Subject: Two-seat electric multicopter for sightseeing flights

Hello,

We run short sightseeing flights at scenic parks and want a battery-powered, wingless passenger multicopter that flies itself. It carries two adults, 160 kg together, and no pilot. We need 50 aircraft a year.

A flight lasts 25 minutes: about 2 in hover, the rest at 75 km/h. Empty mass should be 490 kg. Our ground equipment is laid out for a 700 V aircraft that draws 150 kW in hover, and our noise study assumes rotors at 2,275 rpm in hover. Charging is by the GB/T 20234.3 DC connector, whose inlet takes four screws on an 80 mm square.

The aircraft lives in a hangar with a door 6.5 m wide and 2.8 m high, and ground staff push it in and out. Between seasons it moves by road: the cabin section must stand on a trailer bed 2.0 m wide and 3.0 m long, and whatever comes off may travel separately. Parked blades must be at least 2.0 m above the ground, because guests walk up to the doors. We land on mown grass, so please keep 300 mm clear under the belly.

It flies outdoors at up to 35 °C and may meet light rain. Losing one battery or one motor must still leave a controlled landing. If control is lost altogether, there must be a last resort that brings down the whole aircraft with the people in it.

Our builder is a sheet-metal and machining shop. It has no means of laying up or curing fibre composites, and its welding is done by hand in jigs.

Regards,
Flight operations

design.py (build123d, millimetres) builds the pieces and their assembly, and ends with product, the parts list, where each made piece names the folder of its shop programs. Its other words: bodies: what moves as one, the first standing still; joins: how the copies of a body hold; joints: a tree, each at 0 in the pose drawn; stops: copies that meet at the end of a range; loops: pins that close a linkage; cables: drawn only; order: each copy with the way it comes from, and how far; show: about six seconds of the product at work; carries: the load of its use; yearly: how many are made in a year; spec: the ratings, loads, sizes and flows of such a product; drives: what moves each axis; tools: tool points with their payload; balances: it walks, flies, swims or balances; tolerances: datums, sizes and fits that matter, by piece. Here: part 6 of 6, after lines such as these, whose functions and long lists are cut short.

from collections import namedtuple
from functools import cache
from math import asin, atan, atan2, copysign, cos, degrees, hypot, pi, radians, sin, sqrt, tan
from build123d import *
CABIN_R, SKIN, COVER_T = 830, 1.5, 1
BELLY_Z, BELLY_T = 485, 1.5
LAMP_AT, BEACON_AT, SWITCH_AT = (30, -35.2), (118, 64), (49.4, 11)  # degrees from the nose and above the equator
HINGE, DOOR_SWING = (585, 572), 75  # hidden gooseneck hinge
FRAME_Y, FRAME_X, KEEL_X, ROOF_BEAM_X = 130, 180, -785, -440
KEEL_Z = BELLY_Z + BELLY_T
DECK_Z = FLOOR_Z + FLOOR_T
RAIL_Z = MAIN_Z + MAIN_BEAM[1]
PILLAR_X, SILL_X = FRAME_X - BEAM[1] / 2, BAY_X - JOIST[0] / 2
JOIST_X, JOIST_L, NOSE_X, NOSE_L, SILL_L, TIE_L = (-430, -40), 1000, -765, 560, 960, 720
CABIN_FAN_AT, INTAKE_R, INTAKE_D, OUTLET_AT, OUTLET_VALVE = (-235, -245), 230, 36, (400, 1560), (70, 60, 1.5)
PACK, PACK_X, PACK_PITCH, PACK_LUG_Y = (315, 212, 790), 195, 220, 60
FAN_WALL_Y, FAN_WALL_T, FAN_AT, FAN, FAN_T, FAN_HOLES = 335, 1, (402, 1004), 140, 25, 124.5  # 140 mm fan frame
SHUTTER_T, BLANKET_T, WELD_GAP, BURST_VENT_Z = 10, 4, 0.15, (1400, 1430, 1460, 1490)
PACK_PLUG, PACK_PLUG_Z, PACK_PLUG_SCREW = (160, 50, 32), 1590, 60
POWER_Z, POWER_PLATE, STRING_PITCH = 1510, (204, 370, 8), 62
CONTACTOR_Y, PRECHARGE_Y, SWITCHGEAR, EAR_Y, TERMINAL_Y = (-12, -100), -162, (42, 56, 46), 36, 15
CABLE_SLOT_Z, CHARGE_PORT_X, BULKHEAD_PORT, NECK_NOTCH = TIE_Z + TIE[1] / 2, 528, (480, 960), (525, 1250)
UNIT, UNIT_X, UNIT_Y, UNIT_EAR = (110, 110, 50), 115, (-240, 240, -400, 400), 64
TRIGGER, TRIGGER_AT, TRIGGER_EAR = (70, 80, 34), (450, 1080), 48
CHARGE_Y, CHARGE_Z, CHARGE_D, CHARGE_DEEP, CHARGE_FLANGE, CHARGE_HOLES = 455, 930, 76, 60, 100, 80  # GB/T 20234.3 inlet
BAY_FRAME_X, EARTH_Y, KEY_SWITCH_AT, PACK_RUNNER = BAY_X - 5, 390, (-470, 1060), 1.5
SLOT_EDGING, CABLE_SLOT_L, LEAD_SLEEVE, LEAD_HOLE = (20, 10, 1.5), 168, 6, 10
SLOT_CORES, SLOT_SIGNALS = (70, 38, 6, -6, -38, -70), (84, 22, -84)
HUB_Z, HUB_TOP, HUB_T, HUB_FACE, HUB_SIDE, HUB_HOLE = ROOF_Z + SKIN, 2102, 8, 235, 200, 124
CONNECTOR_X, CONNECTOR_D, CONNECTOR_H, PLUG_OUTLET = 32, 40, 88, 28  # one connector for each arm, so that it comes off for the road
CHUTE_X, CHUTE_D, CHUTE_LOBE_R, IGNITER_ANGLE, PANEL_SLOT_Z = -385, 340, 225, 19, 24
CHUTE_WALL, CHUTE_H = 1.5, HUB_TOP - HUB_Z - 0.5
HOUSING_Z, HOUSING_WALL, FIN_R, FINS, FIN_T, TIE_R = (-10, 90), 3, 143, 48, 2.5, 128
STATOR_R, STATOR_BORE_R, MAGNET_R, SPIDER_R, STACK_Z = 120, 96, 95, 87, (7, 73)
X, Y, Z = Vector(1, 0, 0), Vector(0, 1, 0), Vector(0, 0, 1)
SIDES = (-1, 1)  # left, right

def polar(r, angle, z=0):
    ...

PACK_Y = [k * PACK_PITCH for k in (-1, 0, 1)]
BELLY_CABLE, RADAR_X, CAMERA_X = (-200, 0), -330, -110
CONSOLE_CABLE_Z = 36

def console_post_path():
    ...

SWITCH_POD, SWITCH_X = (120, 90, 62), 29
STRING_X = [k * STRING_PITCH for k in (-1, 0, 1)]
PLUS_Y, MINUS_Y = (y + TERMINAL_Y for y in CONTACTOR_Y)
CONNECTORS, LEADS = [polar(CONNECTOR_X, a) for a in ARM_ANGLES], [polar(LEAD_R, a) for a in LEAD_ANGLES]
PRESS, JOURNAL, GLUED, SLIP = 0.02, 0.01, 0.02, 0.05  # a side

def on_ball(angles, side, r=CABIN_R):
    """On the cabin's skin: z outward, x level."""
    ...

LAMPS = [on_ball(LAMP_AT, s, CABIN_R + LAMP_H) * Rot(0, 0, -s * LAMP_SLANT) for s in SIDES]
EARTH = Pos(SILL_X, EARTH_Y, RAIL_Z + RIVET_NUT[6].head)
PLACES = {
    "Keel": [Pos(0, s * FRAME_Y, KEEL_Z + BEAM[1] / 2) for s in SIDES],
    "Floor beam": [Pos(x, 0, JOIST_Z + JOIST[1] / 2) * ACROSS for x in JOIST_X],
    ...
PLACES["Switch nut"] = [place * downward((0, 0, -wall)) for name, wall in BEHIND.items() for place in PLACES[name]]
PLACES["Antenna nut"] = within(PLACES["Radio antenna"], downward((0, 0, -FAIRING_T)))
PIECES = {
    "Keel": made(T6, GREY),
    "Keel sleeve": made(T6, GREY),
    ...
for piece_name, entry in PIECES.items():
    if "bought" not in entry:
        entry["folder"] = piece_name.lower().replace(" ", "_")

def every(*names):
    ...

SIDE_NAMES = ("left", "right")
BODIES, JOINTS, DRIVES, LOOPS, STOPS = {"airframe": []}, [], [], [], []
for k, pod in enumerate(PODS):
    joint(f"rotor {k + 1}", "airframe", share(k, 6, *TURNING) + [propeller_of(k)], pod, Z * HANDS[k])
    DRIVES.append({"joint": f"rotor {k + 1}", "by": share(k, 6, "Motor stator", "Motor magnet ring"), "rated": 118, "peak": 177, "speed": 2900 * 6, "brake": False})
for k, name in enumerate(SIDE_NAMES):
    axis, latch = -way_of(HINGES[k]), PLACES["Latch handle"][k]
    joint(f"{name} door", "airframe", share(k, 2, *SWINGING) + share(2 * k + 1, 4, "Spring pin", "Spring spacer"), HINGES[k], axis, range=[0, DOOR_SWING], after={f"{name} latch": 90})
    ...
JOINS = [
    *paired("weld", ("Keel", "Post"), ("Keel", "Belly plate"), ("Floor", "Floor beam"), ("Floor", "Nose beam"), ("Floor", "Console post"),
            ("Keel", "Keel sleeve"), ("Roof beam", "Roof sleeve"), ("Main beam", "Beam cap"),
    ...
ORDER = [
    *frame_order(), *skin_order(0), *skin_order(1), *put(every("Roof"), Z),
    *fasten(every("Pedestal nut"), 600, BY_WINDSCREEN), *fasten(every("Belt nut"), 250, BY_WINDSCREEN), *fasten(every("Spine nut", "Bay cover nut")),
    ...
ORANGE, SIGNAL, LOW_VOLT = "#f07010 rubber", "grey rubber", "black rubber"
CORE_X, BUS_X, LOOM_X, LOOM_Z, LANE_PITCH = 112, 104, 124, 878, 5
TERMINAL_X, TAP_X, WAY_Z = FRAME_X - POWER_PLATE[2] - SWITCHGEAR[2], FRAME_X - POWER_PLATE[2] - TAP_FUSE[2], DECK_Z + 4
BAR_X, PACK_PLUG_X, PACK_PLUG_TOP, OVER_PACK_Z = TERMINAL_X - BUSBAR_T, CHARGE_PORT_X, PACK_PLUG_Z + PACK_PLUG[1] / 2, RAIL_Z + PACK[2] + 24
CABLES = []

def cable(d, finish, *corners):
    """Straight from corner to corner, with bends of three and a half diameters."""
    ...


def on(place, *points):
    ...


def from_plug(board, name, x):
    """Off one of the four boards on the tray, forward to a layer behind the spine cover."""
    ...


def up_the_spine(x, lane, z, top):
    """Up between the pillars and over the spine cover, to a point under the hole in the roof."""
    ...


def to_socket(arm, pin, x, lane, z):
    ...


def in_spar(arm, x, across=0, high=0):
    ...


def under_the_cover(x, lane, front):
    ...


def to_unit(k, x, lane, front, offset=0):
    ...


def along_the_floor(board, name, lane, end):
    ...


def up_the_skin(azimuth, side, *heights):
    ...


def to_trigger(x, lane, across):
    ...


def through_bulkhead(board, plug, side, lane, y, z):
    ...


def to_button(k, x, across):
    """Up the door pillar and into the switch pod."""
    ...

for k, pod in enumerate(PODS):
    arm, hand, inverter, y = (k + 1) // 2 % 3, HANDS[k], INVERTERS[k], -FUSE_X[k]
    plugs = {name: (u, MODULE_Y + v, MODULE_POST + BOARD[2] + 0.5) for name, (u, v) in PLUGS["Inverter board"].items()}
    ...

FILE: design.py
for k in range(3):
    string, pack = -STRING_X[k], -PACK_Y[k]
    from_pack = lambda y, lane: [(PACK_PLUG_X, y, PACK_PLUG_TOP), (PACK_PLUG_X, y, OVER_PACK_Z), (465, y, OVER_PACK_Z), (380, lane, OVER_PACK_Z), (300, lane, CABLE_SLOT_Z)]
    for s, y, contactor in zip(SIDES, SLOT_CORES[2 * k :], CONTACTOR_Y):
        z = POWER_Z + contactor - TERMINAL_Y
        cable(10, ORANGE, *from_pack(pack - 40 * s, y), (CORE_X, y, CABLE_SLOT_Z), (CORE_X, y, z + 20), (TERMINAL_X - 5.2, string, z))
    y, lane = SLOT_SIGNALS[k], SLOT_SIGNALS[k] + copysign(12, SLOT_SIGNALS[k])
    cable(4, SIGNAL, *from_plug(k, "pack", CORE_X), (CORE_X, lane, 1290), (CORE_X, lane, CABLE_SLOT_Z), (160, y, CABLE_SLOT_Z), *from_pack(pack + 65, y)[::-1])
    gap = string + STRING_PITCH / 2
    for x, high, half in ((160, PRECHARGE_Y, 16), (144, CONTACTOR_Y[1], SWITCHGEAR[0] / 2), (138, CONTACTOR_Y[0], SWITCHGEAR[0] / 2)):
        cable(3, LOW_VOLT, *from_plug(k, "coils", 132), (132, gap, 1240), (x, gap, 1285), (x, gap, POWER_Z + high), (x, string + half, POWER_Z + high))
    # The precharge bridges the contactor in the plus pole, through its fuse
    y, z, low = string - STRING_PITCH / 2, POWER_Z + CONTACTOR_Y[0], POWER_Z + PRECHARGE_Y
    cable(2.5, ORANGE, (TERMINAL_X - 1.6, string - 8.5, z - TERMINAL_Y), (TERMINAL_X - 1.6, y, z - TERMINAL_Y), (TAP_X, y, z - TERMINAL_Y))
    cable(2.5, ORANGE, (TAP_X, y, z + TERMINAL_Y), (133, y, z + TERMINAL_Y), (133, y, low + 20), (148, y, low), (148, string - 16, low))
    cable(2.5, ORANGE, (BAR_X - 1.6, string - 7, z + TERMINAL_Y), (BAR_X - 1.6, y, z + TERMINAL_Y), (BAR_X - 1.6, y, low + 20), (154, y, low - 6), (154, string - 16, low - 6))
    cable(5, LOW_VOLT, *from_plug(3, f"flight {k + 1}", 134), *from_plug(k, "supply", 134)[::-1])
    cable(3, SIGNAL, *from_plug(k, "next", 138), *from_plug((k + 1) % 3, "previous", 138)[::-1])
    cable(4, SIGNAL, *from_plug(k, "link", LOOM_X), *to_unit(3, LOOM_X, 76 + 5 * k, 36 - 5 * k, 12 * k))
    # Aerial
    lane, foot = LANE_PITCH * (7 + k), on(PLACES["GNSS antenna"][k], (0, 0, -LEAD_SLEEVE), (0, 0, -52))
    cable(4, LOW_VOLT, *foot, in_spar(k, CONNECTOR_X + PLUG_OUTLET, 0, 12))
    cable(4, LOW_VOLT, *to_socket(k, (0, 0), BUS_X, lane, 1896)[::-1], *to_unit(3, BUS_X, lane + 8, 16, -10 - 8 * k))

for k, side in enumerate(SIDES):
    name, y, z = SIDE_NAMES[k], side * STRING_PITCH / 2, POWER_Z + CONTACTOR_Y[1]
    cable(3.5, ORANGE, (BAR_X - 2, y, POWER_Z + PLUS_Y), (BAR_X - 2, y, z + 45), (TAP_X - 1, y, z + 22))
    cable(3.5, ORANGE, (TAP_X, y, z - 20), (CORE_X + 6, y, z - 20), (CORE_X + 6, side * 93, 1290), *to_unit(k, CORE_X + 6, side * 93, 44, -40 * side))
    cable(3.5, ORANGE, (BAR_X - 2, side * 69, POWER_Z + MINUS_Y), (CORE_X + 6, side * 97, z - 20), *to_unit(k, CORE_X + 6, side * 97, 44, -32 * side))
    cable(5, LOW_VOLT, *from_plug(3, f"supply {k + 1}", LOOM_X), *to_unit(k, LOOM_X, side * 69, 40))
    fan_y = side * (FAN_WALL_Y + SHUTTER_T + FAN_T / 2)
    cable(3, LOW_VOLT, *through_bulkhead(3, f"{name} fan", side, 63, 0, 5), (300, fan_y, 980), (FAN_AT[0] - FAN / 2, fan_y, 980))
    for loop, s in zip(("loop 1", "loop 2"), SIDES):
        cable(2.5, LOW_VOLT, *through_bulkhead(3, loop, side, 57 + 2 * s, 2 * s, -4.5), *on(PLACES["Rescue switch"][k], (-70, 4 * s, -56), (0, 4 * s, -56), (0, 4 * s, -30)))
        cable(2.5, LOW_VOLT, *along_the_floor(3, loop, side * (27.5 + 1.5 * s), -480), *to_button(k, 4 * s - SWITCH_X, 1.5 * s - 2))
    y, z = TRIGGER_AT[0] + 20 + 4 * side, TRIGGER_AT[1] - TRIGGER[1] / 2
    cable(3, LOW_VOLT, (FRAME_X - 20, y, z), (FRAME_X - 20, y, 985), (30, y, 935), (30, y, WAY_Z), (30, side * 33, WAY_Z), (-480, side * 33, WAY_Z), *to_button(k, SWITCH_X, 3))
    inside, lamp = on(LAMPS[k], (0, 0, -60), (0, 0, -LEAD_SLEEVE))
    cable(4, LOW_VOLT, *along_the_floor(3, f"{name} lamps", side * 12, -520), (inside.X + 80, inside.Y - side * 80, WAY_Z), inside, lamp)
    inside, lamp = on(on_ball(BEACON_AT, side), (0, 0, -60), (0, 0, -LEAD_SLEEVE))
    lane = side * 77
    cable(4, LOW_VOLT, *from_plug(3, f"{name} lamps", BUS_X), (BUS_X, lane, 1290), (BUS_X, lane, 1844), (inside.X, lane, 1844), inside, lamp)
    cable(4, SIGNAL, *along_the_floor(k, "door", side * 22, -500), *up_the_skin(51, side, -38.7, -26, -13, 0), *on(PLACES["Door switch"][k], (0, -side * 14, 4)))
    # Each stop loop also runs through the master switch and the parachute trigger
    pole = (KEY_SWITCH_AT[0], KEY_SWITCH_AT[1] + 6 * side)
    cable(2.5, LOW_VOLT, *through_bulkhead(3, f"loop {k + 1}", -1, 49 + 2 * side, 0, 1.4 * side)[:-1], (FRAME_X + 70, -BULKHEAD_PORT[0], BULKHEAD_PORT[1] + 1.4 * side),
          (FRAME_X + 70, *pole), (FRAME_X + 45, *pole))
    cable(2.5, LOW_VOLT, *from_plug(3, f"loop {k + 1}", LOOM_X), *to_trigger(LOOM_X, 49 + 2 * side, 4 * side - 20))

cable(4, LOW_VOLT, *from_plug(3, "backup", LOOM_X), *to_unit(2, LOOM_X, -78, 30))
battery_plus = [(UNIT_X - 20, UNIT_Y[2] - 40, RAIL_Z + UNIT[2])]
board_plus = [*from_plug(3, "backup", LOOM_X), *under_the_cover(LOOM_X, -83, 26)]
for s, start, x in ((-1, battery_plus, UNIT_X - 20), (1, board_plus, 40)):  # the plus core runs through the master switch
    port, pole = (4 * s - BULKHEAD_PORT[0], BULKHEAD_PORT[1]), (KEY_SWITCH_AT[0] + 6 * s, KEY_SWITCH_AT[1])
    cable(3, LOW_VOLT, *start, (x, *port), (FRAME_X + 80, *port), (FRAME_X + 80, *pole), (FRAME_X + 45, *pole))
display = on(PLACES["Display"][0], (0, 0, -40), (0, 0, 0))
swan_neck = on(PLACES["Console post"][0], *console_post_path().positions([k / 16 for k in range(2, 17)]))
cable(4, SIGNAL, *along_the_floor(0, "sensor", 0, -620), *((NOSE_X + u, 0, DECK_Z + CONSOLE_CABLE_Z) for u in (70, -4)), *swan_neck, *display)
fan_lead = Vector(*CABIN_FAN_AT, KEEL_Z) + Vector(FAN / 2, 0, FAN_T / 2)
cable(3, LOW_VOLT, *along_the_floor(3, "left fan", -17, 0), *((x, fan_lead.Y, z) for x, z in ((0, WAY_Z), (-130, WAY_Z), (-130, fan_lead.Z))), fan_lead)
below = BELLY_Z - 14
for board, lane, end in ((1, -5, RADAR_X + 54), (2, 5, CAMERA_X - 20)):
    cable(4, SIGNAL, *along_the_floor(board, "sensor", lane, BELLY_CABLE[0] + 80), (BELLY_CABLE[0], lane, DECK_Z + 22), (BELLY_CABLE[0], lane, below), (end, lane, below))
# Radio aerial and parachute igniter
cable(4, LOW_VOLT, *on(PLACES["Radio antenna"][0], (0, 0, -14)), *up_the_spine(BUS_X, 56, 1845, LEADS[0])[::-1], *to_unit(3, BUS_X, 56, 42, -36))
mouth = Vector(CHUTE_X, 0, HUB_Z) + polar(CHUTE_D / 2 - CHUTE_WALL - 0.5, IGNITER_ANGLE, PANEL_SLOT_Z)
cable(4, LOW_VOLT, *to_trigger(BUS_X, 66, -6)[::-1], *up_the_spine(BUS_X, 66, 1845, LEADS[1]), LEADS[1] + Z * mouth.Z, mouth + X * 70, mouth)
# Charging: two cores and the charger's signals run from the inlet through the three packs' own charge contactors; its earth core has a screw of its own on the sill
inlet = Vector(BAY_FRAME_X + SKIN - CHARGE_DEEP, CHARGE_Y, CHARGE_Z)
cable(5, "#9ab020 rubber", inlet - Y * 24, (450, CHARGE_Y - 24, CHARGE_Z), *on(EARTH, (450 - SILL_X, 0, 3), (-20, 0, 3)))
cable(3, SIGNAL, *through_bulkhead(2, "door", 1, 44, 0, 0), inlet + Vector(-60, 0, 26), inlet + Z * 26)
cable(18, ORANGE, inlet, (420, CHARGE_Y, CHARGE_Z), (420, 420, 1080), (505, 362, 1200), (505, 362, 1300),
      *((CHARGE_PORT_X, y, z) for y, z in ((402, 1460), (402, PACK_PLUG_Z), (PACK_Y[2] + PACK_PLUG[0] / 2, PACK_PLUG_Z))))
for y in PACK_Y[:2]:
    cable(18, ORANGE, *((CHARGE_PORT_X, y + u, PACK_PLUG_Z) for u in (PACK_PLUG[0] / 2, PACK_PITCH - PACK_PLUG[0] / 2)))

ALL_ROTORS = [drive["joint"] for drive in DRIVES]
product = {
    "name": "Two-seat passenger eVTOL multicopter aircraft",
    "yearly": 50,
    "pieces": PIECES,
    "bodies": BODIES,
    "joins": JOINS,
    "joints": JOINTS,
    "loops": LOOPS,
    "stops": STOPS,
    "drives": DRIVES,
    "tools": [{"on": "Floor-1", "at": [sum(JOIST_X) / 2, 0, DECK_Z], "payload_kg": 160}],  # the two people, who weigh on the floor through their seats
    "balances": True,  # in flight, by the speeds of its rotors
    "cables": CABLES,
    "order": ORDER,
    "tolerances": {  # the registers that keep the motor's bearings in line
        "Motor housing": {"features": [{"at": [STATOR_R - 1, 0, HOUSING_Z[0] + 1], "size": "H7"}, {"at": [STATOR_R, 0, HOUSING_Z[1] - 1], "size": "H7"}]},
        "Lower end shield": {"features": [{"at": [STATOR_R - 1 - SLIP, 0, HOUSING_Z[0] + 1], "size": "h7"}]},
        "Upper end shield": {"features": [{"at": [STATOR_R - SLIP, 0, HOUSING_Z[1] - 1], "size": "h7"}]},
    },
    "carries": [{"on": every("Seat shell"), "newtons": 1570}],
    # watts and rpm: hovering at 720 kg, which empties the packs' 48.3 kWh in 19 minutes
    # hours: a flight of 2 minutes' hover and 23 minutes' cruise at 75 km/h and 111 kW, reckoned to empty packs
    "spec": {"grams": 490000, "size": [None, None, 2500], "volts": 700, "watts": 150000, "run_hours": 0.42, "use": "vehicle, outdoor", "rpm": 2275},
    "show": [
        {"move": {"left latch": 90, "right latch": 90}, "seconds": 0.4},
        {"move": {"left door": DOOR_SWING, "right door": DOOR_SWING}, "seconds": 1.2},
        {"move": {"left door": 0, "right door": 0}, "seconds": 1.2},
        {"move": {"left latch": 0, "right latch": 0}, "seconds": 0.4},
        {"move": {name: 1800 for name in ALL_ROTORS}, "seconds": 4},
    ],
}
